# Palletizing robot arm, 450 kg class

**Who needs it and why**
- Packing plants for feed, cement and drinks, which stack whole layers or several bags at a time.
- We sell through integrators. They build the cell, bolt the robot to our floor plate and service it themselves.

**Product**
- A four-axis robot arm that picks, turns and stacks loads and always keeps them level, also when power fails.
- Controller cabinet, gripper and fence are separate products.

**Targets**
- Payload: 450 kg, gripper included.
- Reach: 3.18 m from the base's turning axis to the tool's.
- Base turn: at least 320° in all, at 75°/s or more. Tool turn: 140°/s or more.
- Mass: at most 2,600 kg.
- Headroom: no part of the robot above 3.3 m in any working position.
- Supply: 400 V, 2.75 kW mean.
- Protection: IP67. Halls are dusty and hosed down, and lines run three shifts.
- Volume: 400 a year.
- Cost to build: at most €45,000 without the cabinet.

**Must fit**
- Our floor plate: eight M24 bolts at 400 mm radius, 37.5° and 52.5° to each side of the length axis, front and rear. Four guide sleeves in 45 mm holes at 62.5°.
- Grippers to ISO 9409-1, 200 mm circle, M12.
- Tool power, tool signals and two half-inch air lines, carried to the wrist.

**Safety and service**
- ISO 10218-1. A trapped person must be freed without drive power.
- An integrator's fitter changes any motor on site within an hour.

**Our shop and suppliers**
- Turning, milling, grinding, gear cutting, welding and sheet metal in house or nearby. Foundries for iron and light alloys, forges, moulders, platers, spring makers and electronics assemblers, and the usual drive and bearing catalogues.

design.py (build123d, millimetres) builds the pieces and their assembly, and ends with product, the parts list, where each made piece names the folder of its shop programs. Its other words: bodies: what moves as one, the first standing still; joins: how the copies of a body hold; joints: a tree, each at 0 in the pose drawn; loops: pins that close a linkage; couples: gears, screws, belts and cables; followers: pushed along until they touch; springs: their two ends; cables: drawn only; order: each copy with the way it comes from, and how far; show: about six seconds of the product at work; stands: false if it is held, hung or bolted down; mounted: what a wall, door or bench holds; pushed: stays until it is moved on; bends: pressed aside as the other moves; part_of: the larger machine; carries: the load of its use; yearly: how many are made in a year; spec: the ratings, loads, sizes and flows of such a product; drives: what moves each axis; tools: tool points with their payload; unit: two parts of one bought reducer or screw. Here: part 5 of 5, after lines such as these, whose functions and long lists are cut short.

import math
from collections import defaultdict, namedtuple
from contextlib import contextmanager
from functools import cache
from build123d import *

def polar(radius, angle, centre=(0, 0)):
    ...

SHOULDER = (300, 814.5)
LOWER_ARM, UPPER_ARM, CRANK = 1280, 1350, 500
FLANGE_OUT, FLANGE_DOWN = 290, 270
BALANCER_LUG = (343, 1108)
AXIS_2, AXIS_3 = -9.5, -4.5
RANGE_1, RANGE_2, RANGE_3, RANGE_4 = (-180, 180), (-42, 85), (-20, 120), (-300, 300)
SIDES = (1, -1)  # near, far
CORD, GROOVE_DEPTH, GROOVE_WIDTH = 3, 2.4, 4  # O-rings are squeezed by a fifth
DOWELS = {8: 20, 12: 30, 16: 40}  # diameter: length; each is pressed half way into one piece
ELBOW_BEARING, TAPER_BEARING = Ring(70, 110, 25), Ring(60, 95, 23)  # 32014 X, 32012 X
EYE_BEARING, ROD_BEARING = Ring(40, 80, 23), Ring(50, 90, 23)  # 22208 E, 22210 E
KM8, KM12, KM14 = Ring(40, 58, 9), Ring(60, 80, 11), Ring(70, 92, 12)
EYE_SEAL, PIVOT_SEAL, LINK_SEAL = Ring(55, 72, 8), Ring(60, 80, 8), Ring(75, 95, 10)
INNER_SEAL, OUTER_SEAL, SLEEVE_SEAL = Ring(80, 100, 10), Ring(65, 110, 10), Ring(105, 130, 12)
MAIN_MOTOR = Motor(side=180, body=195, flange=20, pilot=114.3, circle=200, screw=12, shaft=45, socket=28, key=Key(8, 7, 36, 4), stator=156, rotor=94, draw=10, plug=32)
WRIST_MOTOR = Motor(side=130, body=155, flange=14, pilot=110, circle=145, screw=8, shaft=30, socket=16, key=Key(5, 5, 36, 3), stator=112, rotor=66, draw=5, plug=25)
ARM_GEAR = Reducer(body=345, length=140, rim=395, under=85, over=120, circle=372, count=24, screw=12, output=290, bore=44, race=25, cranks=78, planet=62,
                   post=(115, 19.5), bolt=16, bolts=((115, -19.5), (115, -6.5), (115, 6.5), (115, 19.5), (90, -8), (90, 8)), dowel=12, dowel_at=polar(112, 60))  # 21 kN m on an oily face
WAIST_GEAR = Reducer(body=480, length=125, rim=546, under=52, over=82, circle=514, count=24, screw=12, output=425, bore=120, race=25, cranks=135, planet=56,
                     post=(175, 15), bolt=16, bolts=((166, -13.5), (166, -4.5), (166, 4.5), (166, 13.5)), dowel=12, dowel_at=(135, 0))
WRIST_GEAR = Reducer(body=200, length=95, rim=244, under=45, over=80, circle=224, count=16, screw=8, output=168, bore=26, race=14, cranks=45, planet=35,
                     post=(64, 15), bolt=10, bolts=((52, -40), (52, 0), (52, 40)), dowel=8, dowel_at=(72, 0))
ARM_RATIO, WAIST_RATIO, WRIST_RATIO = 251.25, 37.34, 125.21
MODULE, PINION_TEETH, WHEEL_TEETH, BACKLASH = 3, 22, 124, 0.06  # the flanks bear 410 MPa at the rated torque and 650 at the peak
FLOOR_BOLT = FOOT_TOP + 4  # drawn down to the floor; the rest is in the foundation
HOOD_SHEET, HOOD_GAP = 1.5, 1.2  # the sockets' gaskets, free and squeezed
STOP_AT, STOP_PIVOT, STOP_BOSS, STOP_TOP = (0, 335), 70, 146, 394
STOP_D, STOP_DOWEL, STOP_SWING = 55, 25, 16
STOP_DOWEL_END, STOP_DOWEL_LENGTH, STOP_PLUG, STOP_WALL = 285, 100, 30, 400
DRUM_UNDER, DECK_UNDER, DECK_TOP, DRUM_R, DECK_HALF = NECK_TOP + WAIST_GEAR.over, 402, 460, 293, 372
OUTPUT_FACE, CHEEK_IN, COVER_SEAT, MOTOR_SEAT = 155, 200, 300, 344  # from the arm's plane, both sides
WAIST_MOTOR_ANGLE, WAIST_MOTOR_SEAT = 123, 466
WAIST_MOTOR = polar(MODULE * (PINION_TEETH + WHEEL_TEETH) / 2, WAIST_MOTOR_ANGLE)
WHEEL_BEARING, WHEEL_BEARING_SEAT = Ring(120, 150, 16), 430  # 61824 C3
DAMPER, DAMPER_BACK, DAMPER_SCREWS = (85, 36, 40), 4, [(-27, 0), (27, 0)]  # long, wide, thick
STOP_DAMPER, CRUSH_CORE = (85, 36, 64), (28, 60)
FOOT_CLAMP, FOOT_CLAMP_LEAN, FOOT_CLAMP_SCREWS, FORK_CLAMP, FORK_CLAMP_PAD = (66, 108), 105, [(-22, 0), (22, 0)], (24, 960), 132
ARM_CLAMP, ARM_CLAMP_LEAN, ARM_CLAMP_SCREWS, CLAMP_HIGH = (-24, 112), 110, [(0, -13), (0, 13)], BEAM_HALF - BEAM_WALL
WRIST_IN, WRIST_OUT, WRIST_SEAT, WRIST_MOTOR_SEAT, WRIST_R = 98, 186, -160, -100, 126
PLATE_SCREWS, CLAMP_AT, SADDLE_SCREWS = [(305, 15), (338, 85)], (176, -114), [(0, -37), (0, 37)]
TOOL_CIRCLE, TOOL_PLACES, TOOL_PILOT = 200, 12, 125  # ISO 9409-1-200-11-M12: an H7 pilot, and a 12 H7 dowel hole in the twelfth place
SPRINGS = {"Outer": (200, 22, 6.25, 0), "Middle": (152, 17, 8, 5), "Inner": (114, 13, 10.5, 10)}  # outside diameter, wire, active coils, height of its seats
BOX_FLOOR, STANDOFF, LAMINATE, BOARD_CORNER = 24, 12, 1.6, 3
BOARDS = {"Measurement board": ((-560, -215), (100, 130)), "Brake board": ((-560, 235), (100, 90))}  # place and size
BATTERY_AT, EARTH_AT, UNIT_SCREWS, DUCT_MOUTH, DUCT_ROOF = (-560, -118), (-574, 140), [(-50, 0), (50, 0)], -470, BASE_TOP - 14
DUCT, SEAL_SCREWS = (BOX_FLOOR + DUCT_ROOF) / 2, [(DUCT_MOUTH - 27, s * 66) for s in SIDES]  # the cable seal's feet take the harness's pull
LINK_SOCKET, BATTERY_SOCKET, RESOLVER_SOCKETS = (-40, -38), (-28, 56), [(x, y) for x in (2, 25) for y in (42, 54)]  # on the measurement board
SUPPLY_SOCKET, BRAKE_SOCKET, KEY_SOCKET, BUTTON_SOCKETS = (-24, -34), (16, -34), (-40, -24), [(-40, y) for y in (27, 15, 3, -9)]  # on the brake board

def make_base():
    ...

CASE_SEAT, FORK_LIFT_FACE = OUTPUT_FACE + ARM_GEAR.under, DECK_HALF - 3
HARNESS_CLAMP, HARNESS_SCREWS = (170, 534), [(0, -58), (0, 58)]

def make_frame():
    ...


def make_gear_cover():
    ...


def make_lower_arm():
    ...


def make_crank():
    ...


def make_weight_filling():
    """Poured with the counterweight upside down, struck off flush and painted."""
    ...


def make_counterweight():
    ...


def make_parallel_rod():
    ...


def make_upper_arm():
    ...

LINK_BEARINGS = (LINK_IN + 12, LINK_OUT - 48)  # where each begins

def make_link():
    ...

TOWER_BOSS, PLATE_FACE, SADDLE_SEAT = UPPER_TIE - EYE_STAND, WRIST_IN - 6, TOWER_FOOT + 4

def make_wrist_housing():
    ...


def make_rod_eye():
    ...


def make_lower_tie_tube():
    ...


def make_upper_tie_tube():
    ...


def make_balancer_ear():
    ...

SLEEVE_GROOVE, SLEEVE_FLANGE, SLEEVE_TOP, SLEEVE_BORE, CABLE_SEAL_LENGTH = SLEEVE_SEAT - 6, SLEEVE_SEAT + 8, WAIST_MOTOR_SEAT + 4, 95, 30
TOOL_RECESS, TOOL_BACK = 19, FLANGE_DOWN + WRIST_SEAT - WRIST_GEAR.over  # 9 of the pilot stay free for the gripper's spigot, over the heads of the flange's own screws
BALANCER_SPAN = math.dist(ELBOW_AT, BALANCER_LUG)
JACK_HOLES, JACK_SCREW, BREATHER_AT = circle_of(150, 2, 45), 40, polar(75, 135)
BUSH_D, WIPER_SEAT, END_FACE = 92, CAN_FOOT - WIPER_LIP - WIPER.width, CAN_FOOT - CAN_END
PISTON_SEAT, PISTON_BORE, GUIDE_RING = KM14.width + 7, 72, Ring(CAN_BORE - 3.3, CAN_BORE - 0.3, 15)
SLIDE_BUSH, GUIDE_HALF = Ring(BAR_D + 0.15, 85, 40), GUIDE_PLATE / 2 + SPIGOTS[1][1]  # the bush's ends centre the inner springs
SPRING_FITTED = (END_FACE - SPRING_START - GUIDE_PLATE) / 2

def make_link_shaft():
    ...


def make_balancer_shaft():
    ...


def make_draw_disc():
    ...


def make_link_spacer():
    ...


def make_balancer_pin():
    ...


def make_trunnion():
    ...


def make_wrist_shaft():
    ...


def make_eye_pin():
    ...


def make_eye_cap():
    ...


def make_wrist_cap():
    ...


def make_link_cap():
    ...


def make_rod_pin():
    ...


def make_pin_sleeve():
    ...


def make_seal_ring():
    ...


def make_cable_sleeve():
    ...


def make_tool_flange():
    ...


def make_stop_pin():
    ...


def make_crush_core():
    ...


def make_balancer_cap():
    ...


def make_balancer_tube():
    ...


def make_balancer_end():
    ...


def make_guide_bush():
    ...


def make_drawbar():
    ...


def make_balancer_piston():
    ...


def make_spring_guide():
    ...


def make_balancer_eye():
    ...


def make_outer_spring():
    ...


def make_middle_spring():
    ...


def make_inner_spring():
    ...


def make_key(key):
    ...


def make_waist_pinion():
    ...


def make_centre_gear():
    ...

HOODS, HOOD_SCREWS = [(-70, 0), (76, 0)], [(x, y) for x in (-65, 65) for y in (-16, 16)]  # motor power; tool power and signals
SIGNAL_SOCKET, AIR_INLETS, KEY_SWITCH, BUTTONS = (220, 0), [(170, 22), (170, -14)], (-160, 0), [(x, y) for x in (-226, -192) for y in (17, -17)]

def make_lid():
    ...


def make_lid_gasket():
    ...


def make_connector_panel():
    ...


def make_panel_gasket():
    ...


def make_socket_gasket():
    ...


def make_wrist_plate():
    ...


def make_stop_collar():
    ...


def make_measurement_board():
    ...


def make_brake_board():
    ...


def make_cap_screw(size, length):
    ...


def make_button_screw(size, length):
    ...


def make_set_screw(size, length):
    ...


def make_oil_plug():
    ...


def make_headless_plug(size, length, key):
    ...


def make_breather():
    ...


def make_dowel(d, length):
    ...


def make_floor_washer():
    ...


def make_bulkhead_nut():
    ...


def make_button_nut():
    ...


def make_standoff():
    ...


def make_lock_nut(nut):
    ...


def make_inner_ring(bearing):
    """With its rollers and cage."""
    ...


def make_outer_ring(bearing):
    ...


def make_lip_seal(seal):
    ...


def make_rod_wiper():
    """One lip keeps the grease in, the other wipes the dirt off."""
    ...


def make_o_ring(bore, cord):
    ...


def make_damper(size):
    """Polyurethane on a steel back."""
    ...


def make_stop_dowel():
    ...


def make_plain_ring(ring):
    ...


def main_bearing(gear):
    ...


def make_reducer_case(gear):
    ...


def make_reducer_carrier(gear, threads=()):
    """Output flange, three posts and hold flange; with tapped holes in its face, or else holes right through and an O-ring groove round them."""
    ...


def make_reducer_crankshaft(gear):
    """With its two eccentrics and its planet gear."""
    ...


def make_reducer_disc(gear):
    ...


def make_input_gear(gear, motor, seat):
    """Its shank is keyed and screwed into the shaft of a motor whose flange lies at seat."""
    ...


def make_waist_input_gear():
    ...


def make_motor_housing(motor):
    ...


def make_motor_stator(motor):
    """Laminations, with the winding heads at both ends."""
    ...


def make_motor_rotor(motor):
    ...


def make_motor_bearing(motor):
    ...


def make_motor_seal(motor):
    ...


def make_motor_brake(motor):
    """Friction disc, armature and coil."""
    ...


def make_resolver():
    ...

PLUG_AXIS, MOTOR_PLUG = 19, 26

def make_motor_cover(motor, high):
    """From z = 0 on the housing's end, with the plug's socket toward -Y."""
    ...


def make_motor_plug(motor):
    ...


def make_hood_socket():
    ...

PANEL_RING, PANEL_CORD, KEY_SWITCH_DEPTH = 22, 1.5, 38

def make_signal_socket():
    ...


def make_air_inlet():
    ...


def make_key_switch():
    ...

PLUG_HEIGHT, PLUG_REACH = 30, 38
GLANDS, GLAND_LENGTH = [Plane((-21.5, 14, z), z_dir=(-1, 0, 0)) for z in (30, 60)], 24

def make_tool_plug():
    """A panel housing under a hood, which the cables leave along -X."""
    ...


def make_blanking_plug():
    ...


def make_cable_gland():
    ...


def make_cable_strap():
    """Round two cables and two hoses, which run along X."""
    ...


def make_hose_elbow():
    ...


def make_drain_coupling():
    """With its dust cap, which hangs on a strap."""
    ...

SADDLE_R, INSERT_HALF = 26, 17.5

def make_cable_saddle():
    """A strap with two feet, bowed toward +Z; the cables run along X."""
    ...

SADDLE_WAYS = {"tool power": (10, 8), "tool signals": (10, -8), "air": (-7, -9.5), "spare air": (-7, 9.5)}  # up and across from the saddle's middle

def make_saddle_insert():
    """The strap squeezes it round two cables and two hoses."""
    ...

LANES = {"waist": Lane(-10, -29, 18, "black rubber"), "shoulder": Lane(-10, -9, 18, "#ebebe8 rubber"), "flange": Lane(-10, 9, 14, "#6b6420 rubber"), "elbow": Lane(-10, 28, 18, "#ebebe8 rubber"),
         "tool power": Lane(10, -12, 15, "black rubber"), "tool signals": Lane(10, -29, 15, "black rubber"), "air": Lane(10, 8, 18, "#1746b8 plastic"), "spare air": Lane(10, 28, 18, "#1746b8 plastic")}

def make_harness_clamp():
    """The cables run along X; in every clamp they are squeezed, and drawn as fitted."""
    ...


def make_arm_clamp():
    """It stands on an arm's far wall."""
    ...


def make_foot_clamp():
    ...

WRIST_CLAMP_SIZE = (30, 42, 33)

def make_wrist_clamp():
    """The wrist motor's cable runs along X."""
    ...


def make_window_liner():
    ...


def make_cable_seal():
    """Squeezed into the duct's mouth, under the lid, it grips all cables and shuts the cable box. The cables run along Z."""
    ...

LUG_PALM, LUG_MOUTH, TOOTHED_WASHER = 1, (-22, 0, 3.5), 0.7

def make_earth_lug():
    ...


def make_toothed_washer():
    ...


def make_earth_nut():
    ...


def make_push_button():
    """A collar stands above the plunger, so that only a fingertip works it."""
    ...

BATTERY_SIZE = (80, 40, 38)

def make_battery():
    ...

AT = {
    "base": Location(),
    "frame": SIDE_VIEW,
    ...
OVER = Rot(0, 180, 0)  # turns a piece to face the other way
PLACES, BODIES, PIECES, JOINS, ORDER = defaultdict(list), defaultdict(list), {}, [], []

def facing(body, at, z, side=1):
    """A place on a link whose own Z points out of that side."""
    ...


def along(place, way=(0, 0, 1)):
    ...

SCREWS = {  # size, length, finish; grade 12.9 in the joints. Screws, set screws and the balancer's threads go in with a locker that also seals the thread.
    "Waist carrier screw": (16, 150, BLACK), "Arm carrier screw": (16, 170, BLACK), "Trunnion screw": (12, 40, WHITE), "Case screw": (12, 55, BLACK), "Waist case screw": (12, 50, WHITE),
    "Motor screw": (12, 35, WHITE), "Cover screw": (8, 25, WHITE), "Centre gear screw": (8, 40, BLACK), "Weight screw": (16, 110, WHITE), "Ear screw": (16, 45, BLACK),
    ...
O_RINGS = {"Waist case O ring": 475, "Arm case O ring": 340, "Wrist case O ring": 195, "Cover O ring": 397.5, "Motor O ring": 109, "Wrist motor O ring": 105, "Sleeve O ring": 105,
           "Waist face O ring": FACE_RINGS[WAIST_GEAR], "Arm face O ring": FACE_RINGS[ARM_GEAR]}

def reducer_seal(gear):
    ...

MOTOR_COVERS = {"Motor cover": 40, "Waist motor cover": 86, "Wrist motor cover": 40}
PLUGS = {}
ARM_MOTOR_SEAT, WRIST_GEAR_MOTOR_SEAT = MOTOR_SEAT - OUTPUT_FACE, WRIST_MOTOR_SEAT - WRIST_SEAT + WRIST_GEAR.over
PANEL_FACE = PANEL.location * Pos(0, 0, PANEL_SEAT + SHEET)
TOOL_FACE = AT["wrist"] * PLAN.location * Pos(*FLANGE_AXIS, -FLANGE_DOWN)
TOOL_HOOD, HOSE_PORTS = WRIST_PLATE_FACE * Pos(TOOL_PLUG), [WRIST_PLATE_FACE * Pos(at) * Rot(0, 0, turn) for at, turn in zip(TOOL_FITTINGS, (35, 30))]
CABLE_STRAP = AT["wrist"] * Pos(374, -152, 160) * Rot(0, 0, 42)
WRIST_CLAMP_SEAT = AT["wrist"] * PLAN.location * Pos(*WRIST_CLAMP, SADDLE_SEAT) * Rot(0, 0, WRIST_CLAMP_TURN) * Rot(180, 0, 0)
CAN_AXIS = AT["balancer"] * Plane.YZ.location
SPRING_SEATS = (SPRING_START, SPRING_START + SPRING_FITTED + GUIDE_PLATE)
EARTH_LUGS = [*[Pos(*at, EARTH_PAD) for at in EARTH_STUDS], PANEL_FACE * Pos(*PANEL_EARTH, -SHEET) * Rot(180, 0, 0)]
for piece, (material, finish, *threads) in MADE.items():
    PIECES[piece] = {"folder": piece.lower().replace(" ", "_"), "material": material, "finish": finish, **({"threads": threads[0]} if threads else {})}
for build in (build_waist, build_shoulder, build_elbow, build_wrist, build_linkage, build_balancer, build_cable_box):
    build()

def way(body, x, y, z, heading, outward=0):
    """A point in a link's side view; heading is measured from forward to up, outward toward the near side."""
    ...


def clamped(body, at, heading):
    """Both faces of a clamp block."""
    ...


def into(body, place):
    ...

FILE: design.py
def out_of(body, place):
    return body, place * Rot(0, -90, 0)


def beside(points, up, across):
    return [(body, place * Pos(0, up, across)) for body, place in points]


def cable(d, finish, *points):
    return {"d": d, "finish": finish, "through": [[body, [round(v, 2) for v in place.position], along(place, (1, 0, 0))] for body, place in points]}


def fanned(name):
    """From the seal a line spreads to its own track, comes down on the duct's floor, and lifts off it toward its lane in the sleeve."""
    lane, track = LANES[name], FAN_PITCH * (FAN.index(name) - (len(FAN) - 1) / 2)
    return [*beside(SEAL_WAY, lane.up, lane.across), way("base", -FAN_SPREAD, DUCT + lane.up, track, 0),
            way("base", -LIFT_OFF[lane.up > 0], BOX_FLOOR + lane.d / 2, track, 0, math.degrees(math.atan2(lane.across - track, FAN_CLOSE)))]


def harness(name, start, trunk, *end):
    lane = LANES[name]
    what = f"{name}: PUR robot {'hose' if name in HOSES else 'cable'}, rated for torsion of +/-{TORSION} degrees a metre"
    return {"name": what, **cable(lane.d, lane.finish, *start, *fanned(name), *beside(trunk, lane.up, lane.across), *end)}


def on_board(name, at, across=0):
    return Pos(*BOARDS[name][0], BOX_FLOOR + STANDOFF + LAMINATE) * Pos(at) * Pos(0, across)


def behind_panel(at, depth, across=0):
    return into("base", PANEL_FACE * Pos(at[0] + across, at[1], -depth))


def breakout(axis, across):
    """Where a motor cable's jacket ends, behind the seal."""
    return beside([way("base", DUCT_MOUTH, DUCT, 0, 0)], LANES[axis].up, LANES[axis].across + across)[0]


def from_socket(axis):
    across = LANES[axis].across
    return [behind_panel(HOODS[0], HOOD_BACK, across), way("base", -542, 52, across - 22, -24, 28)]


MOTOR_AXES, HOOD_BACK = ("waist", "shoulder", "elbow", "flange"), 24 - HOOD_GAP
HOSES, TORSION = ("air", "spare air"), 360  # all eight lines are torsion-rated robot cable and hose, for this many degrees a metre each way
# Between the cable seal and the clamp on the frame nothing ties or grips the lines, and they are greased. In the duct they lie side by side, none on another, so each turns
# about its own axis from the seal on. From the floor they hang free up through the sleeve, and their sag is the slack for the helix that the waist winds there
FAN = ("waist", "tool signals", "shoulder", "tool power", "air", "flange", "spare air", "elbow")  # across the duct, from the far side
FAN_PITCH, FAN_CLOSE = 19, 200  # from track to track, and the run in which the lines draw together again
FAN_SPREAD, LIFT_OFF = 280, (137, 160)  # behind the waist's axis: where the fan is open, and where the seal's lower and upper row leave the floor
SEAL_WAY = [way("base", DUCT_MOUTH + run, DUCT, 0, 0) for run in (0, CABLE_SEAL_LENGTH)]
WAIST_WAY = [way("frame", 0, DECK_TOP, 0, 90)]
DECK_WAY = [*WAIST_WAY, way("frame", 74, HARNESS_CLAMP[1], 0, 0), way("frame", HARNESS_CLAMP[0] + 14, HARNESS_CLAMP[1], 0, 0)]
ARM_WAY = [*DECK_WAY, way("frame", 300, 566, 0, 32), *clamped("lower arm", FOOT_CLAMP, FOOT_CLAMP_LEAN), way("lower arm", 44, 270, 0, 93), *clamped("lower arm", FORK_CLAMP, 90),
           way("upper arm", 8, 0, 0, 100), *clamped("upper arm", ARM_CLAMP, ARM_CLAMP_LEAN),
           way("upper arm", -84, 228, 0, 100), way("upper arm", 0, 312, 0, -5), way("upper arm", 250, 270, 0, -16),  # this bow is the slack that the wrist draws out as the arm dips
           way("upper arm", 500, 152, 0, -8), way("upper arm", 1020, 70, 0, -12), way("upper arm", 1192, -28, 0, -40)]
WRIST_WAY = [*[way("wrist", CLAMP_AT[0] + run, SADDLE_SEAT - SADDLE_R, -CLAMP_AT[1], 0) for run in (-INSERT_HALF, INSERT_HALF)], way("wrist", 278, -186, 158, 8, 18), ("wrist", CABLE_STRAP)]
GLAND_ENDS = [into("wrist", TOOL_HOOD * gland.offset(GLAND_LENGTH).location) for gland in GLANDS]
HOSE_ENDS = [("wrist", place * Pos(-PLUG_REACH, 0, PLUG_HEIGHT)) for place in HOSE_PORTS]
MOTOR_ENDS = {axis: into("wrist" if axis == "flange" else "frame", place * Pos(0, 0, MOTOR_PLUG)) for axis, place in PLUGS.items()}

# Rails, all but the battery's from the controller's cabinet, which holds their fuses, the drives, both contactors and the stop buttons; a stop cuts the first two:
#   drive output 400 V, 3 x 24 A and 5 A, at peak 69 A and 16 A: from the motor socket by one hybrid cable (6 mm2, wrist 1.5 mm2) to each motor's plug
#   brake release 24 V, 4 x 1 A: motor socket, brake board, a pair of each hybrid cable; a 40 V clamp on each coil lets the brake close at once
#   brake buttons 24 V, 4 A: motor socket, brake board, key switch; only with the key turned does each button free its own brake
#   measurement 24 V, 0.1 A, and the serial link: signal socket to the measurement board, which reads each resolver by three screened pairs of its hybrid cable, without a break
#   battery 3.6 V, 0.4 mA: to the measurement board, which goes on pulsing the resolvers and counting turns with the cabinet off
#   tool 250 V, 5 A, tool signals 24 V, and two air lines: tool socket and air inlets to the wrist plate
# Earth: from the motor socket to a stud in the base, from a second stud to the connector panel, and by a core of each hybrid cable to the motor and the casting that carries it.
# The four thermistors run in series through the hybrid cables to the motor socket. There is no fan.
CABLES = [
    harness("waist", from_socket("waist"), WAIST_WAY, way("frame", 48, 560, -80, 55, -42), way("frame", 64, 626, -158, 104, -36), MOTOR_ENDS["waist"]),
    *[harness(axis, from_socket(axis), DECK_WAY, way("frame", 290, 524, side * 170, 0, side * 90), way("frame", 296, 520, side * 295, -90, side * 78),
              way("frame", 298, 466, side * 420, 90, side * 88), way("frame", 300, 610, side * 557, 90, side * 4), MOTOR_ENDS[axis]) for axis, side in (("elbow", 1), ("shoulder", -1))],
    harness("flange", from_socket("flange"), ARM_WAY, *[("wrist", WRIST_CLAMP_SEAT * Pos(run, 0, WRIST_CLAMP_SIZE[2] / 2)) for run in (-17, 17)],
            way("wrist", 258, -130, -172, 60, -22), way("wrist", 284, -20, -180, 84), MOTOR_ENDS["flange"]),
    *[harness(name, [behind_panel(HOODS[1], HOOD_BACK, across)], ARM_WAY, *beside(WRIST_WAY, *SADDLE_WAYS[name]), way("wrist", 404, 6, rise, 84, -6), end)
      for name, across, rise, end in zip(("tool power", "tool signals"), (8, -8), (158, 136), GLAND_ENDS[::-1])],
    *[harness(name, [behind_panel(at, 16)], ARM_WAY, *beside(WRIST_WAY, *SADDLE_WAYS[name]), end) for name, at, end in zip(HOSES, AIR_INLETS, HOSE_ENDS)],
    cable(4, "#8ab020 rubber", behind_panel(HOODS[0], HOOD_BACK, -48), way("base", -628, 82, -122, -85, -6), ("base", EARTH_LUGS[1] * Pos(LUG_MOUTH))),
    cable(4, "#8ab020 rubber", ("base", EARTH_LUGS[2] * Pos(LUG_MOUTH) * OVER), way("base", -672, 152, -204, 10), way("base", -622, 100, -172, -95, 25), ("base", EARTH_LUGS[0] * Pos(LUG_MOUTH))),
    cable(6, "grey rubber", behind_panel((HOODS[0][0], 12), HOOD_BACK, -46), way("base", -596, 130, -150, -20, -70), into("base", on_board("Brake board", SUPPLY_SOCKET))),
    *[cable(4, "grey rubber", out_of("base", on_board("Brake board", BRAKE_SOCKET) * Pos(7.62 * (1.5 - k), 0)), way("base", -528 - 7 * k, 64, -150, 0, 85),
            way("base", -522 - 7 * k, 30, -85, 0, 80), breakout(axis, -5)) for k, axis in enumerate(MOTOR_AXES)],
    *[cable(2.4, "grey rubber", behind_panel(KEY_SWITCH, KEY_SWITCH_DEPTH, -2 * pole), into("base", on_board("Brake board", KEY_SOCKET, 1.9 * pole))) for pole in SIDES],
    *[cable(1.6, "grey rubber", behind_panel(button, 19, -2 * pole), into("base", on_board("Brake board", at, 1.25 * pole))) for button, at in zip(BUTTONS, BUTTON_SOCKETS) for pole in SIDES],
    cable(6, "grey rubber", behind_panel(SIGNAL_SOCKET, 16), into("base", on_board("Measurement board", LINK_SOCKET))),
    *[cable(2, finish, out_of("base", Pos(*BATTERY_AT, BOX_FLOOR + BATTERY_SIZE[2]) * Pos(BATTERY_SOCKET[0] + x, 0)), way("base", BATTERY_AT[0] + BATTERY_SOCKET[0] + x, 82, 138, 0, 90),
            into("base", on_board("Measurement board", BATTERY_SOCKET) * Pos(x, 0))) for x, finish in ((-1.25, "red rubber"), (1.25, "black rubber"))],
    *[cable(5, "green rubber", out_of("base", on_board("Measurement board", at)), way("base", -530 + 6 * k, 76, 118, 0, -72), way("base", -518 + 6 * k, 40, 58, -90, -66), breakout(axis, 5))
      for k, (axis, at) in enumerate(zip(MOTOR_AXES, RESOLVER_SOCKETS))],
]


# ================================================================ joints
def hinge(name, on, moves, place, axis=(0, 1, 0), **more):
    return {"name": name, "type": "hinge", "on": on, "moves": moves, "at": list(place.position), "axis": list(axis), **more}


def loop(first, second, place):
    return {"between": [first, second], "at": list(place.position), "axis": [0, 1, 0]}


def pose(waist, axis_2, axis_3, flange, seconds):
    return {"move": {"waist": waist, "shoulder": axis_2 - AXIS_2, "elbow": axis_3 - AXIS_3, "flange": flange}, "seconds": seconds}


UPRIGHT = (0, 0, 1)
STROKE = [LOWER_ARM - math.dist(SHOULDER, BALANCER_LUG) - BALANCER_SPAN, math.dist(polar(LOWER_ARM, 90 - RANGE_2[1], SHOULDER), BALANCER_LUG) - BALANCER_SPAN]
JOINTS = [
    hinge("waist", "base", "frame", Pos(0, 0, DRUM_UNDER), UPRIGHT, range=list(RANGE_1)),
    hinge("shoulder", "frame", "lower arm", facing("frame", SHOULDER, CASE_SEAT, -1), range=[a - AXIS_2 for a in RANGE_2], after={"elbow": 22 - AXIS_3}),
    hinge("elbow", "frame", "crank", facing("frame", SHOULDER, CASE_SEAT), range=[a - AXIS_3 for a in RANGE_3], after={"shoulder": 50 - AXIS_2}),
    hinge("elbow pivot", "lower arm", "upper arm", AT["upper arm"]),
    hinge("crank pin", "crank", "parallel rod", AT["parallel rod"]),
    hinge("link pivot", "upper arm", "link", AT["link"] * Pos(0, 0, LINK_BEARINGS[1])),
    hinge("lower tie pin", "frame", "lower tie rod", AT["lower tie rod"]),
    hinge("upper tie pin", "link", "upper tie rod", AT["upper tie rod"]),
    hinge("wrist pivot", "upper arm", "wrist", AT["wrist"]),
    hinge("flange", "wrist", "flange", TOOL_FACE * Pos(0, 0, TOOL_BACK + WRIST_GEAR.under), UPRIGHT, range=list(RANGE_4)),
    hinge("balancer pivot", "upper arm", "balancer", AT["balancer"]),
    {**hinge("balancer stroke", "balancer", "drawbar", CAN_AXIS * Pos(0, 0, WIPER_SEAT), along(CAN_AXIS), range=STROKE), "type": "slide"},
    {**hinge("guide travel", "drawbar", "spring guide", CAN_AXIS * Pos(0, 0, SPRING_SEATS[1]), along(CAN_AXIS), range=[-s / 2 for s in STROKE[::-1]]), "type": "slide"},
    hinge("stop swing", "base", "stop pin", Pos(*STOP_AT, STOP_PIVOT), range=[-STOP_SWING, STOP_SWING]),
    hinge("centre gear", "frame", "centre gear", Pos(0, 0, WHEEL_BEARING_SEAT), UPRIGHT),
    hinge("waist rotor", "frame", "waist rotor", Pos(*WAIST_MOTOR, WAIST_MOTOR_SEAT), UPRIGHT),
    hinge("shoulder rotor", "frame", "shoulder rotor", facing("frame", SHOULDER, MOTOR_SEAT, -1)),
    hinge("elbow rotor", "frame", "elbow rotor", facing("frame", SHOULDER, MOTOR_SEAT)),
    hinge("flange rotor", "wrist", "flange rotor", TOOL_FACE * Pos(0, 0, FLANGE_DOWN + WRIST_MOTOR_SEAT), UPRIGHT),
]

if __name__ == "__main__":
    assembly = Compound(children=[
        *[place * make_base() for place in PLACES["Base"]],  # Base
        *[place * make_stop_pin() for place in PLACES["Stop pin"]],  # Stop pin
        *[place * make_stop_dowel() for place in PLACES["Stop dowel"]],  # Stop dowel
        *[place * make_headless_plug(STOP_PLUG, 12, 17) for place in PLACES["Dowel plug"]],  # Dowel plug
        *[place * make_stop_collar() for place in PLACES["Stop collar"]],  # Stop collar
        *[place * make_cap_screw(*SCREWS["Small screw"][:2]) for place in PLACES["Small screw"]],  # Small screw
        *[place * make_headless_plug(10, 10, 5) for place in PLACES["Taper plug"]],  # Taper plug
        *[place * make_cable_sleeve() for place in PLACES["Cable sleeve"]],  # Cable sleeve
        *[place * make_o_ring(O_RINGS["Sleeve O ring"], CORD) for place in PLACES["Sleeve O ring"]],  # Sleeve O ring
        *[place * make_cable_seal() for place in PLACES["Cable seal"]],  # Cable seal
        *[place * make_dowel(12, DOWELS[12]) for place in PLACES["Dowel"]],  # Dowel
        *[place * make_waist_input_gear() for place in PLACES["Waist input gear"]],  # Waist input gear
        *[place * make_reducer_case(WAIST_GEAR) for place in PLACES["Waist reducer case"]],  # Waist reducer case
        *[place * make_reducer_carrier(WAIST_GEAR) for place in PLACES["Waist reducer carrier"]],  # Waist reducer carrier
        *[place * make_outer_ring(main_bearing(WAIST_GEAR)) for place in PLACES["Waist main bearing outer ring"]],  # Waist main bearing outer ring
        *[place * make_inner_ring(main_bearing(WAIST_GEAR)) for place in PLACES["Waist main bearing inner ring"]],  # Waist main bearing inner ring
        *[place * make_lip_seal(reducer_seal(WAIST_GEAR)) for place in PLACES["Waist reducer seal"]],  # Waist reducer seal
        *[place * make_reducer_crankshaft(WAIST_GEAR) for place in PLACES["Waist reducer crankshaft"]],  # Waist reducer crankshaft
        *[place * make_reducer_disc(WAIST_GEAR) for place in PLACES["Waist reducer disc"]],  # Waist reducer disc
        *[place * make_o_ring(O_RINGS["Waist case O ring"], CORD) for place in PLACES["Waist case O ring"]],  # Waist case O ring
        *[place * make_o_ring(O_RINGS["Waist face O ring"], CORD) for place in PLACES["Waist face O ring"]],  # Waist face O ring
        *[place * make_cap_screw(*SCREWS["Waist carrier screw"][:2]) for place in PLACES["Waist carrier screw"]],  # Waist carrier screw
        *[place * make_centre_gear() for place in PLACES["Centre gear"]],  # Centre gear
        *[place * make_cap_screw(*SCREWS["Centre gear screw"][:2]) for place in PLACES["Centre gear screw"]],  # Centre gear screw
        *[place * make_frame() for place in PLACES["Frame"]],  # Frame
        *[place * make_inner_ring(WHEEL_BEARING) for place in PLACES["Centre gear bearing inner ring"]],  # Centre gear bearing inner ring
        *[place * make_outer_ring(WHEEL_BEARING) for place in PLACES["Centre gear bearing outer ring"]],  # Centre gear bearing outer ring
        *[place * make_eye_pin() for place in PLACES["Eye pin"]],  # Eye pin
        *[place * make_balancer_pin() for place in PLACES["Balancer pin"]],  # Balancer pin
        *[place * make_cap_screw(*SCREWS["Balancer pin screw"][:2]) for place in PLACES["Balancer pin screw"]],  # Balancer pin screw
        *[place * make_set_screw(8, 16) for place in PLACES["Set screw"]],  # Set screw
        *[place * make_cap_screw(*SCREWS["Waist case screw"][:2]) for place in PLACES["Waist case screw"]],  # Waist case screw
        *[place * make_lip_seal(SLEEVE_SEAL) for place in PLACES["Sleeve seal"]],  # Sleeve seal
        *[place * make_oil_plug() for place in PLACES["Oil plug"]],  # Oil plug
        *[place * make_harness_clamp() for place in PLACES["Harness clamp"]],  # Harness clamp
        *[place * make_lower_arm() for place in PLACES["Lower arm"]],  # Lower arm
        *[place * make_reducer_case(ARM_GEAR) for place in PLACES["Arm reducer case"]],  # Arm reducer case
        *[place * make_reducer_carrier(ARM_GEAR) for place in PLACES["Arm reducer carrier"]],  # Arm reducer carrier
        *[place * make_outer_ring(main_bearing(ARM_GEAR)) for place in PLACES["Arm main bearing outer ring"]],  # Arm main bearing outer ring
        *[place * make_inner_ring(main_bearing(ARM_GEAR)) for place in PLACES["Arm main bearing inner ring"]],  # Arm main bearing inner ring
        *[place * make_lip_seal(reducer_seal(ARM_GEAR)) for place in PLACES["Arm reducer seal"]],  # Arm reducer seal
        *[place * make_reducer_crankshaft(ARM_GEAR) for place in PLACES["Arm reducer crankshaft"]],  # Arm reducer crankshaft
        *[place * make_reducer_disc(ARM_GEAR) for place in PLACES["Arm reducer disc"]],  # Arm reducer disc
        *[place * make_o_ring(O_RINGS["Arm case O ring"], CORD) for place in PLACES["Arm case O ring"]],  # Arm case O ring
        *[place * make_cap_screw(*SCREWS["Case screw"][:2]) for place in PLACES["Case screw"]],  # Case screw
        *[place * make_trunnion() for place in PLACES["Trunnion"]],  # Trunnion
        *[place * make_cap_screw(*SCREWS["Trunnion screw"][:2]) for place in PLACES["Trunnion screw"]],  # Trunnion screw
        *[place * make_foot_clamp() for place in PLACES["Foot clamp"]],  # Foot clamp
        *[place * make_cap_screw(*SCREWS["Fork clamp screw"][:2]) for place in PLACES["Fork clamp screw"]],  # Fork clamp screw
        *[place * make_crank() for place in PLACES["Crank"]],  # Crank
        *[place * make_o_ring(O_RINGS["Arm face O ring"], CORD) for place in PLACES["Arm face O ring"]],  # Arm face O ring
        *[place * make_cap_screw(*SCREWS["Arm carrier screw"][:2]) for place in PLACES["Arm carrier screw"]],  # Arm carrier screw
        *[place * make_gear_cover() for place in PLACES["Gear cover"]],  # Gear cover
        *[place * make_o_ring(O_RINGS["Cover O ring"], CORD) for place in PLACES["Cover O ring"]],  # Cover O ring
        *[place * make_cap_screw(*SCREWS["Cover screw"][:2]) for place in PLACES["Cover screw"]],  # Cover screw
        *[place * make_motor_rotor(MAIN_MOTOR) for place in PLACES["Motor rotor"]],  # Motor rotor
        *[place * make_motor_housing(MAIN_MOTOR) for place in PLACES["Motor housing"]],  # Motor housing
        *[place * make_motor_stator(MAIN_MOTOR) for place in PLACES["Motor stator"]],  # Motor stator
        *[place * make_motor_bearing(MAIN_MOTOR) for place in PLACES["Motor bearing"]],  # Motor bearing
        *[place * make_motor_seal(MAIN_MOTOR) for place in PLACES["Motor seal"]],  # Motor seal
        *[place * make_motor_brake(MAIN_MOTOR) for place in PLACES["Motor brake"]],  # Motor brake
        *[place * make_resolver() for place in PLACES["Motor resolver"]],  # Motor resolver
        *[place * make_motor_cover(MAIN_MOTOR, MOTOR_COVERS["Motor cover"]) for place in PLACES["Motor cover"]],  # Motor cover
        *[place * make_input_gear(ARM_GEAR, MAIN_MOTOR, ARM_MOTOR_SEAT) for place in PLACES["Arm input gear"]],  # Arm input gear
        *[place * make_cap_screw(*SCREWS["Arm pinion screw"][:2]) for place in PLACES["Arm pinion screw"]],  # Arm pinion screw
        *[place * make_key(MAIN_MOTOR.key) for place in PLACES["Motor key"]],  # Motor key
        *[place * make_o_ring(O_RINGS["Motor O ring"], CORD) for place in PLACES["Motor O ring"]],  # Motor O ring
        *[place * make_cap_screw(*SCREWS["Motor screw"][:2]) for place in PLACES["Motor screw"]],  # Motor screw
        *[place * make_motor_plug(MAIN_MOTOR) for place in PLACES["Motor plug"]],  # Motor plug
        *[place * make_drain_coupling() for place in PLACES["Drain coupling"]],  # Drain coupling
        *[place * make_damper(DAMPER) for place in PLACES["Damper"]],  # Damper
        *[place * make_damper(STOP_DAMPER) for place in PLACES["Stop damper"]],  # Stop damper
        *[place * make_crush_core() for place in PLACES["Crush core"]],  # Crush core

        *[place * make_parallel_rod() for place in PLACES["Parallel rod"]],  # Parallel rod
        *[place * make_inner_ring(ROD_BEARING) for place in PLACES["Rod bearing inner ring"]],  # Rod bearing inner ring
        *[place * make_outer_ring(ROD_BEARING) for place in PLACES["Rod bearing outer ring"]],  # Rod bearing outer ring
        *[place * make_seal_ring() for place in PLACES["Seal ring"]],  # Seal ring
        *[place * make_lip_seal(PIVOT_SEAL) for place in PLACES["Pivot seal"]],  # Pivot seal
        *[place * make_rod_pin() for place in PLACES["Rod pin"]],  # Rod pin
        *[place * make_pin_sleeve() for place in PLACES["Pin sleeve"]],  # Pin sleeve
        *[place * make_button_screw(10, 25) for place in PLACES["Pin screw"]],  # Pin screw
        *[place * make_motor_cover(MAIN_MOTOR, MOTOR_COVERS["Waist motor cover"]) for place in PLACES["Waist motor cover"]],  # Waist motor cover
        *[place * make_waist_pinion() for place in PLACES["Waist pinion"]],  # Waist pinion
        *[place * make_cap_screw(*SCREWS["Waist pinion screw"][:2]) for place in PLACES["Waist pinion screw"]],  # Waist pinion screw
        *[place * make_upper_arm() for place in PLACES["Upper arm"]],  # Upper arm
        *[place * make_arm_clamp() for place in PLACES["Arm clamp"]],  # Arm clamp
        *[place * make_button_screw(6, 30) for place in PLACES["Clamp screw"]],  # Clamp screw
        *[place * make_window_liner() for place in PLACES["Window liner"]],  # Window liner
        *[place * make_draw_disc() for place in PLACES["Draw disc"]],  # Draw disc
        *[place * make_link_shaft() for place in PLACES["Link shaft"]],  # Link shaft
        *[place * make_cap_screw(*SCREWS["Shaft screw"][:2]) for place in PLACES["Shaft screw"]],  # Shaft screw
        *[place * make_lip_seal(INNER_SEAL) for place in PLACES["Inner seal"]],  # Inner seal
        *[place * make_inner_ring(ELBOW_BEARING) for place in PLACES["Elbow bearing inner ring"]],  # Elbow bearing inner ring
        *[place * make_outer_ring(ELBOW_BEARING) for place in PLACES["Elbow bearing outer ring"]],  # Elbow bearing outer ring
        *[place * make_lock_nut(KM14) for place in PLACES["Elbow nut"]],  # Elbow nut
        *[place * make_lip_seal(OUTER_SEAL) for place in PLACES["Outer seal"]],  # Outer seal
        *[place * make_balancer_shaft() for place in PLACES["Balancer shaft"]],  # Balancer shaft
        *[place * make_dowel(16, DOWELS[16]) for place in PLACES["Weight dowel"]],  # Weight dowel
        *[place * make_counterweight() for place in PLACES["Counterweight"]],  # Counterweight
        *[place * make_weight_filling() for place in PLACES["Weight filling"]],  # Weight filling
        *[place * make_cap_screw(*SCREWS["Weight screw"][:2]) for place in PLACES["Weight screw"]],  # Weight screw
        *[place * make_wrist_housing() for place in PLACES["Wrist housing"]],  # Wrist housing
        *[place * make_reducer_case(WRIST_GEAR) for place in PLACES["Wrist reducer case"]],  # Wrist reducer case
        *[place * make_reducer_carrier(WRIST_GEAR, WRIST_GEAR.bolts) for place in PLACES["Wrist reducer carrier"]],  # Wrist reducer carrier
        *[place * make_outer_ring(main_bearing(WRIST_GEAR)) for place in PLACES["Wrist main bearing outer ring"]],  # Wrist main bearing outer ring
        *[place * make_inner_ring(main_bearing(WRIST_GEAR)) for place in PLACES["Wrist main bearing inner ring"]],  # Wrist main bearing inner ring
        *[place * make_lip_seal(reducer_seal(WRIST_GEAR)) for place in PLACES["Wrist reducer seal"]],  # Wrist reducer seal
        *[place * make_reducer_crankshaft(WRIST_GEAR) for place in PLACES["Wrist reducer crankshaft"]],  # Wrist reducer crankshaft
        *[place * make_reducer_disc(WRIST_GEAR) for place in PLACES["Wrist reducer disc"]],  # Wrist reducer disc
        *[place * make_o_ring(O_RINGS["Wrist case O ring"], CORD) for place in PLACES["Wrist case O ring"]],  # Wrist case O ring
        *[place * make_cap_screw(*SCREWS["Wrist case screw"][:2]) for place in PLACES["Wrist case screw"]],  # Wrist case screw
        *[place * make_tool_flange() for place in PLACES["Tool flange"]],  # Tool flange
        *[place * make_dowel(8, DOWELS[8]) for place in PLACES["Flange dowel"]],  # Flange dowel
        *[place * make_cap_screw(*SCREWS["Flange screw"][:2]) for place in PLACES["Flange screw"]],  # Flange screw
        *[place * make_wrist_plate() for place in PLACES["Wrist plate"]],  # Wrist plate
        *[place * make_tool_plug() for place in PLACES["Tool plug"]],  # Tool plug
        *[place * make_cable_gland() for place in PLACES["Cable gland"]],  # Cable gland
        *[place * make_cable_strap() for place in PLACES["Cable strap"]],  # Cable strap
        *[place * make_bulkhead_nut() for place in PLACES["Bulkhead nut"]],  # Bulkhead nut
        *[place * make_hose_elbow() for place in PLACES["Hose elbow"]],  # Hose elbow
        *[place * make_blanking_plug() for place in PLACES["Blanking plug"]],  # Blanking plug
        *[place * make_cap_screw(*SCREWS["Plate screw"][:2]) for place in PLACES["Plate screw"]],  # Plate screw
        *[place * make_motor_rotor(WRIST_MOTOR) for place in PLACES["Wrist motor rotor"]],  # Wrist motor rotor
        *[place * make_motor_housing(WRIST_MOTOR) for place in PLACES["Wrist motor housing"]],  # Wrist motor housing
        *[place * make_motor_stator(WRIST_MOTOR) for place in PLACES["Wrist motor stator"]],  # Wrist motor stator
        *[place * make_motor_bearing(WRIST_MOTOR) for place in PLACES["Wrist motor bearing"]],  # Wrist motor bearing
        *[place * make_motor_seal(WRIST_MOTOR) for place in PLACES["Wrist motor seal"]],  # Wrist motor seal
        *[place * make_motor_brake(WRIST_MOTOR) for place in PLACES["Wrist motor brake"]],  # Wrist motor brake
        *[place * make_resolver() for place in PLACES["Wrist motor resolver"]],  # Wrist motor resolver
        *[place * make_motor_cover(WRIST_MOTOR, MOTOR_COVERS["Wrist motor cover"]) for place in PLACES["Wrist motor cover"]],  # Wrist motor cover
        *[place * make_input_gear(WRIST_GEAR, WRIST_MOTOR, WRIST_GEAR_MOTOR_SEAT) for place in PLACES["Wrist input gear"]],  # Wrist input gear
        *[place * make_cap_screw(*SCREWS["Wrist pinion screw"][:2]) for place in PLACES["Wrist pinion screw"]],  # Wrist pinion screw
        *[place * make_key(WRIST_MOTOR.key) for place in PLACES["Wrist motor key"]],  # Wrist motor key
        *[place * make_o_ring(O_RINGS["Wrist motor O ring"], CORD) for place in PLACES["Wrist motor O ring"]],  # Wrist motor O ring
        *[place * make_motor_plug(WRIST_MOTOR) for place in PLACES["Wrist motor plug"]],  # Wrist motor plug
        *[place * make_wrist_shaft() for place in PLACES["Wrist shaft"]],  # Wrist shaft
        *[place * make_inner_ring(TAPER_BEARING) for place in PLACES["Pivot bearing inner ring"]],  # Pivot bearing inner ring
        *[place * make_outer_ring(TAPER_BEARING) for place in PLACES["Pivot bearing outer ring"]],  # Pivot bearing outer ring
        *[place * make_lock_nut(KM12) for place in PLACES["Pivot nut"]],  # Pivot nut
        *[place * make_wrist_cap() for place in PLACES["Wrist cap"]],  # Wrist cap
        *[place * make_cable_saddle() for place in PLACES["Cable saddle"]],  # Cable saddle
        *[place * make_cap_screw(*SCREWS["Saddle screw"][:2]) for place in PLACES["Saddle screw"]],  # Saddle screw
        *[place * make_saddle_insert() for place in PLACES["Saddle insert"]],  # Saddle insert
        *[place * make_wrist_clamp() for place in PLACES["Wrist clamp"]],  # Wrist clamp
        *[place * make_cap_screw(*SCREWS["Wrist clamp screw"][:2]) for place in PLACES["Wrist clamp screw"]],  # Wrist clamp screw
        *[place * make_link_spacer() for place in PLACES["Link spacer"]],  # Link spacer
        *[place * make_link() for place in PLACES["Link"]],  # Link
        *[place * make_lip_seal(LINK_SEAL) for place in PLACES["Link seal"]],  # Link seal
        *[place * make_upper_tie_tube() for place in PLACES["Upper tie tube"]],  # Upper tie tube
        *[place * make_rod_eye() for place in PLACES["Rod eye"]],  # Rod eye
        *[place * make_dowel(10, 70) for place in PLACES["Cross pin"]],  # Cross pin
        *[place * make_lip_seal(EYE_SEAL) for place in PLACES["Eye seal"]],  # Eye seal
        *[place * make_inner_ring(EYE_BEARING) for place in PLACES["Eye bearing inner ring"]],  # Eye bearing inner ring
        *[place * make_outer_ring(EYE_BEARING) for place in PLACES["Eye bearing outer ring"]],  # Eye bearing outer ring
        *[place * make_lock_nut(KM8) for place in PLACES["Eye nut"]],  # Eye nut
        *[place * make_eye_cap() for place in PLACES["Eye cap"]],  # Eye cap
        *[place * make_set_screw(8, 8) for place in PLACES["Grease plug"]],  # Grease plug
        *[place * make_link_cap() for place in PLACES["Link cap"]],  # Link cap
        *[place * make_lower_tie_tube() for place in PLACES["Lower tie tube"]],  # Lower tie tube
        *[place * make_drawbar() for place in PLACES["Drawbar"]],  # Drawbar
        *[place * make_balancer_piston() for place in PLACES["Balancer piston"]],  # Balancer piston
        *[place * make_inner_spring() for place in PLACES["Inner spring"]],  # Inner spring
        *[place * make_middle_spring() for place in PLACES["Middle spring"]],  # Middle spring
        *[place * make_outer_spring() for place in PLACES["Outer spring"]],  # Outer spring
        *[place * make_spring_guide() for place in PLACES["Spring guide"]],  # Spring guide
        *[place * make_plain_ring(SLIDE_BUSH) for place in PLACES["Slide bush"]],  # Slide bush
        *[place * make_plain_ring(GUIDE_RING) for place in PLACES["Guide ring"]],  # Guide ring
        *[place * make_balancer_tube() for place in PLACES["Balancer tube"]],  # Balancer tube
        *[place * make_balancer_end() for place in PLACES["Balancer end"]],  # Balancer end
        *[place * make_guide_bush() for place in PLACES["Guide bush"]],  # Guide bush
        *[place * make_balancer_eye() for place in PLACES["Balancer eye"]],  # Balancer eye
        *[place * make_balancer_cap() for place in PLACES["Balancer cap"]],  # Balancer cap
        *[place * make_balancer_ear() for place in PLACES["Balancer ear"]],  # Balancer ear
        *[place * make_cap_screw(*SCREWS["Ear screw"][:2]) for place in PLACES["Ear screw"]],  # Ear screw
        *[place * make_set_screw(12, JACK_SCREW) for place in PLACES["Jack screw"]],  # Jack screw
        *[place * make_breather() for place in PLACES["Breather"]],  # Breather
        *[place * make_rod_wiper() for place in PLACES["Rod wiper"]],  # Rod wiper
        *[place * make_standoff() for place in PLACES["Standoff"]],  # Standoff
        *[place * make_measurement_board() for place in PLACES["Measurement board"]],  # Measurement board
        *[place * make_cap_screw(*SCREWS["Board screw"][:2]) for place in PLACES["Board screw"]],  # Board screw
        *[place * make_brake_board() for place in PLACES["Brake board"]],  # Brake board
        *[place * make_battery() for place in PLACES["Battery"]],  # Battery
        *[place * make_earth_lug() for place in PLACES["Earth lug"]],  # Earth lug
        *[place * make_cap_screw(*SCREWS["Earth screw"][:2]) for place in PLACES["Earth screw"]],  # Earth screw
        *[place * make_set_screw(6, 25) for place in PLACES["Earth stud"]],  # Earth stud
        *[place * make_toothed_washer() for place in PLACES["Toothed washer"]],  # Toothed washer
        *[place * make_earth_nut() for place in PLACES["Earth nut"]],  # Earth nut
        *[place * make_panel_gasket() for place in PLACES["Panel gasket"]],  # Panel gasket
        *[place * make_connector_panel() for place in PLACES["Connector panel"]],  # Connector panel
        *[place * make_socket_gasket() for place in PLACES["Socket gasket"]],  # Socket gasket
        *[place * make_hood_socket() for place in PLACES["Hood socket"]],  # Hood socket
        *[place * make_cap_screw(*SCREWS["Hood screw"][:2]) for place in PLACES["Hood screw"]],  # Hood screw
        *[place * make_key_switch() for place in PLACES["Key switch"]],  # Key switch
        *[place * make_o_ring(PANEL_RING, PANEL_CORD) for place in PLACES["Panel O ring"]],  # Panel O ring
        *[place * make_signal_socket() for place in PLACES["Signal socket"]],  # Signal socket
        *[place * make_air_inlet() for place in PLACES["Air inlet"]],  # Air inlet
        *[place * make_push_button() for place in PLACES["Brake release button"]],  # Brake release button
        *[place * make_button_nut() for place in PLACES["Button nut"]],  # Button nut
        *[place * make_lid_gasket() for place in PLACES["Lid gasket"]],  # Lid gasket
        *[place * make_lid() for place in PLACES["Lid"]],  # Lid
        *[place * make_floor_washer() for place in PLACES["Floor washer"]],  # Floor washer
        *[place * make_cap_screw(24, FLOOR_BOLT) for place in PLACES["Floor bolt"]],  # Floor bolt
    ])

product = {
    "name": "Four-axis palletizing robot, 450 kg, 3.18 m",
    "yearly": 400,
    "pieces": PIECES,
    "bodies": dict(BODIES),
    "joins": JOINS,  # dowels (m6 in H7) and lip seals grip by their catalogue's oversize, and are drawn at nominal size
    "joints": JOINTS,
    "loops": [loop("parallel rod", "upper arm", AT["upper arm"] * Pos(-CRANK, 0)), loop("lower tie rod", "link", AT["lower tie rod"] * Pos(LOWER_ARM, 0)),
              loop("upper tie rod", "wrist", AT["upper tie rod"] * Pos(UPPER_ARM, 0)), loop("drawbar", "frame", AT["balancer"] * Pos(BALANCER_SPAN, 0))],
    "couples": [
        {"follows": "centre gear", "drive": "waist", "ratio": -WAIST_RATIO, "between": ["Waist input gear-1", "Waist reducer crankshaft-1"], "unit": True},
        {"follows": "waist rotor", "drive": "centre gear", "ratio": -WHEEL_TEETH / PINION_TEETH, "between": ["Waist pinion-1", "Centre gear-1"]},
        {"follows": "shoulder rotor", "drive": "shoulder", "ratio": ARM_RATIO, "between": ["Arm input gear-1", "Arm reducer crankshaft-1"], "unit": True},
        {"follows": "elbow rotor", "drive": "elbow", "ratio": ARM_RATIO, "between": ["Arm input gear-2", "Arm reducer crankshaft-4"], "unit": True},
        {"follows": "flange rotor", "drive": "flange", "ratio": WRIST_RATIO, "between": ["Wrist input gear-1", "Wrist reducer crankshaft-1"], "unit": True},
        {"follows": "guide travel", "drive": "balancer stroke", "ratio": -0.5, "between": ["Spring guide-1", "Balancer piston-1"]},  # no gearing: it floats between two equal spring packs
    ],
    "followers": [{"joint": "stop swing", "between": ["Stop pin-1", "Frame-1"], "pushed": True}],
    "bends": [["Stop collar-1", "Stop pin-1"]],
    "springs": [{"copy": f"{name} spring-{k + 1}", "from": [bodies[0], list((CAN_AXIS * Pos(0, 0, seat + high)).position)], "to": [bodies[1], list((CAN_AXIS * Pos(0, 0, seat + SPRING_FITTED - high)).position)]}
                for name, (*_, high) in SPRINGS.items() for k, (seat, bodies) in enumerate(zip(SPRING_SEATS, (("drawbar", "spring guide"), ("spring guide", "balancer"))))],
    # Rated and peak torque: the motor's, times the ratio, times 0.8, or the reducer's own where that is less.
    # Between the controller's limits, weight and payload ask 5,000 N m of the elbow and 12,100 of the shoulder, which the balancer brings down to 5,200.
    "drives": [{"joint": "waist", "by": ["Motor stator-3", "Motor rotor-3"], "rated": 4900, "peak": 12200, "speed": 85, "brake": True},
               {"joint": "shoulder", "by": ["Motor stator-1", "Motor rotor-1"], "rated": 7000, "peak": 17500, "speed": 85, "brake": True},
               {"joint": "elbow", "by": ["Motor stator-2", "Motor rotor-2"], "rated": 7000, "peak": 17500, "speed": 85, "brake": True},
               {"joint": "flange", "by": ["Wrist motor stator-1", "Wrist motor rotor-1"], "rated": 800, "peak": 2400, "speed": 160, "brake": True}],
    "tools": [{"on": "Tool flange-1", "at": list(TOOL_FACE.position), "payload_kg": 450}],
    "cables": CABLES,
    "order": ORDER,
    "show": [pose(-40, 25, 20, 40, 1.1), pose(-40, 48, 58, 40, 0.9), pose(-40, 20, 10, 40, 0.9), pose(145, 20, 10, -265, 2.4), pose(145, 62, 66, -265, 1.0), pose(145, 20, 10, -265, 0.9),
             pose(0, AXIS_2, AXIS_3, 0, 1.9)],
    "carries": [{"on": ["Tool flange-1"], "newtons": 4415}],
    "spec": {"grams": 2310000, "volts": 400, "watts": 2750, "ip": 67, "mates": [["Tool flange-1", f"PCD {TOOL_CIRCLE}"]]},
    "stands": False,
    "mounted": ["Base-1"],
    "part_of": "palletizing cell",  # sold alone, but it works only with the cell's floor plate, fence and controller
}
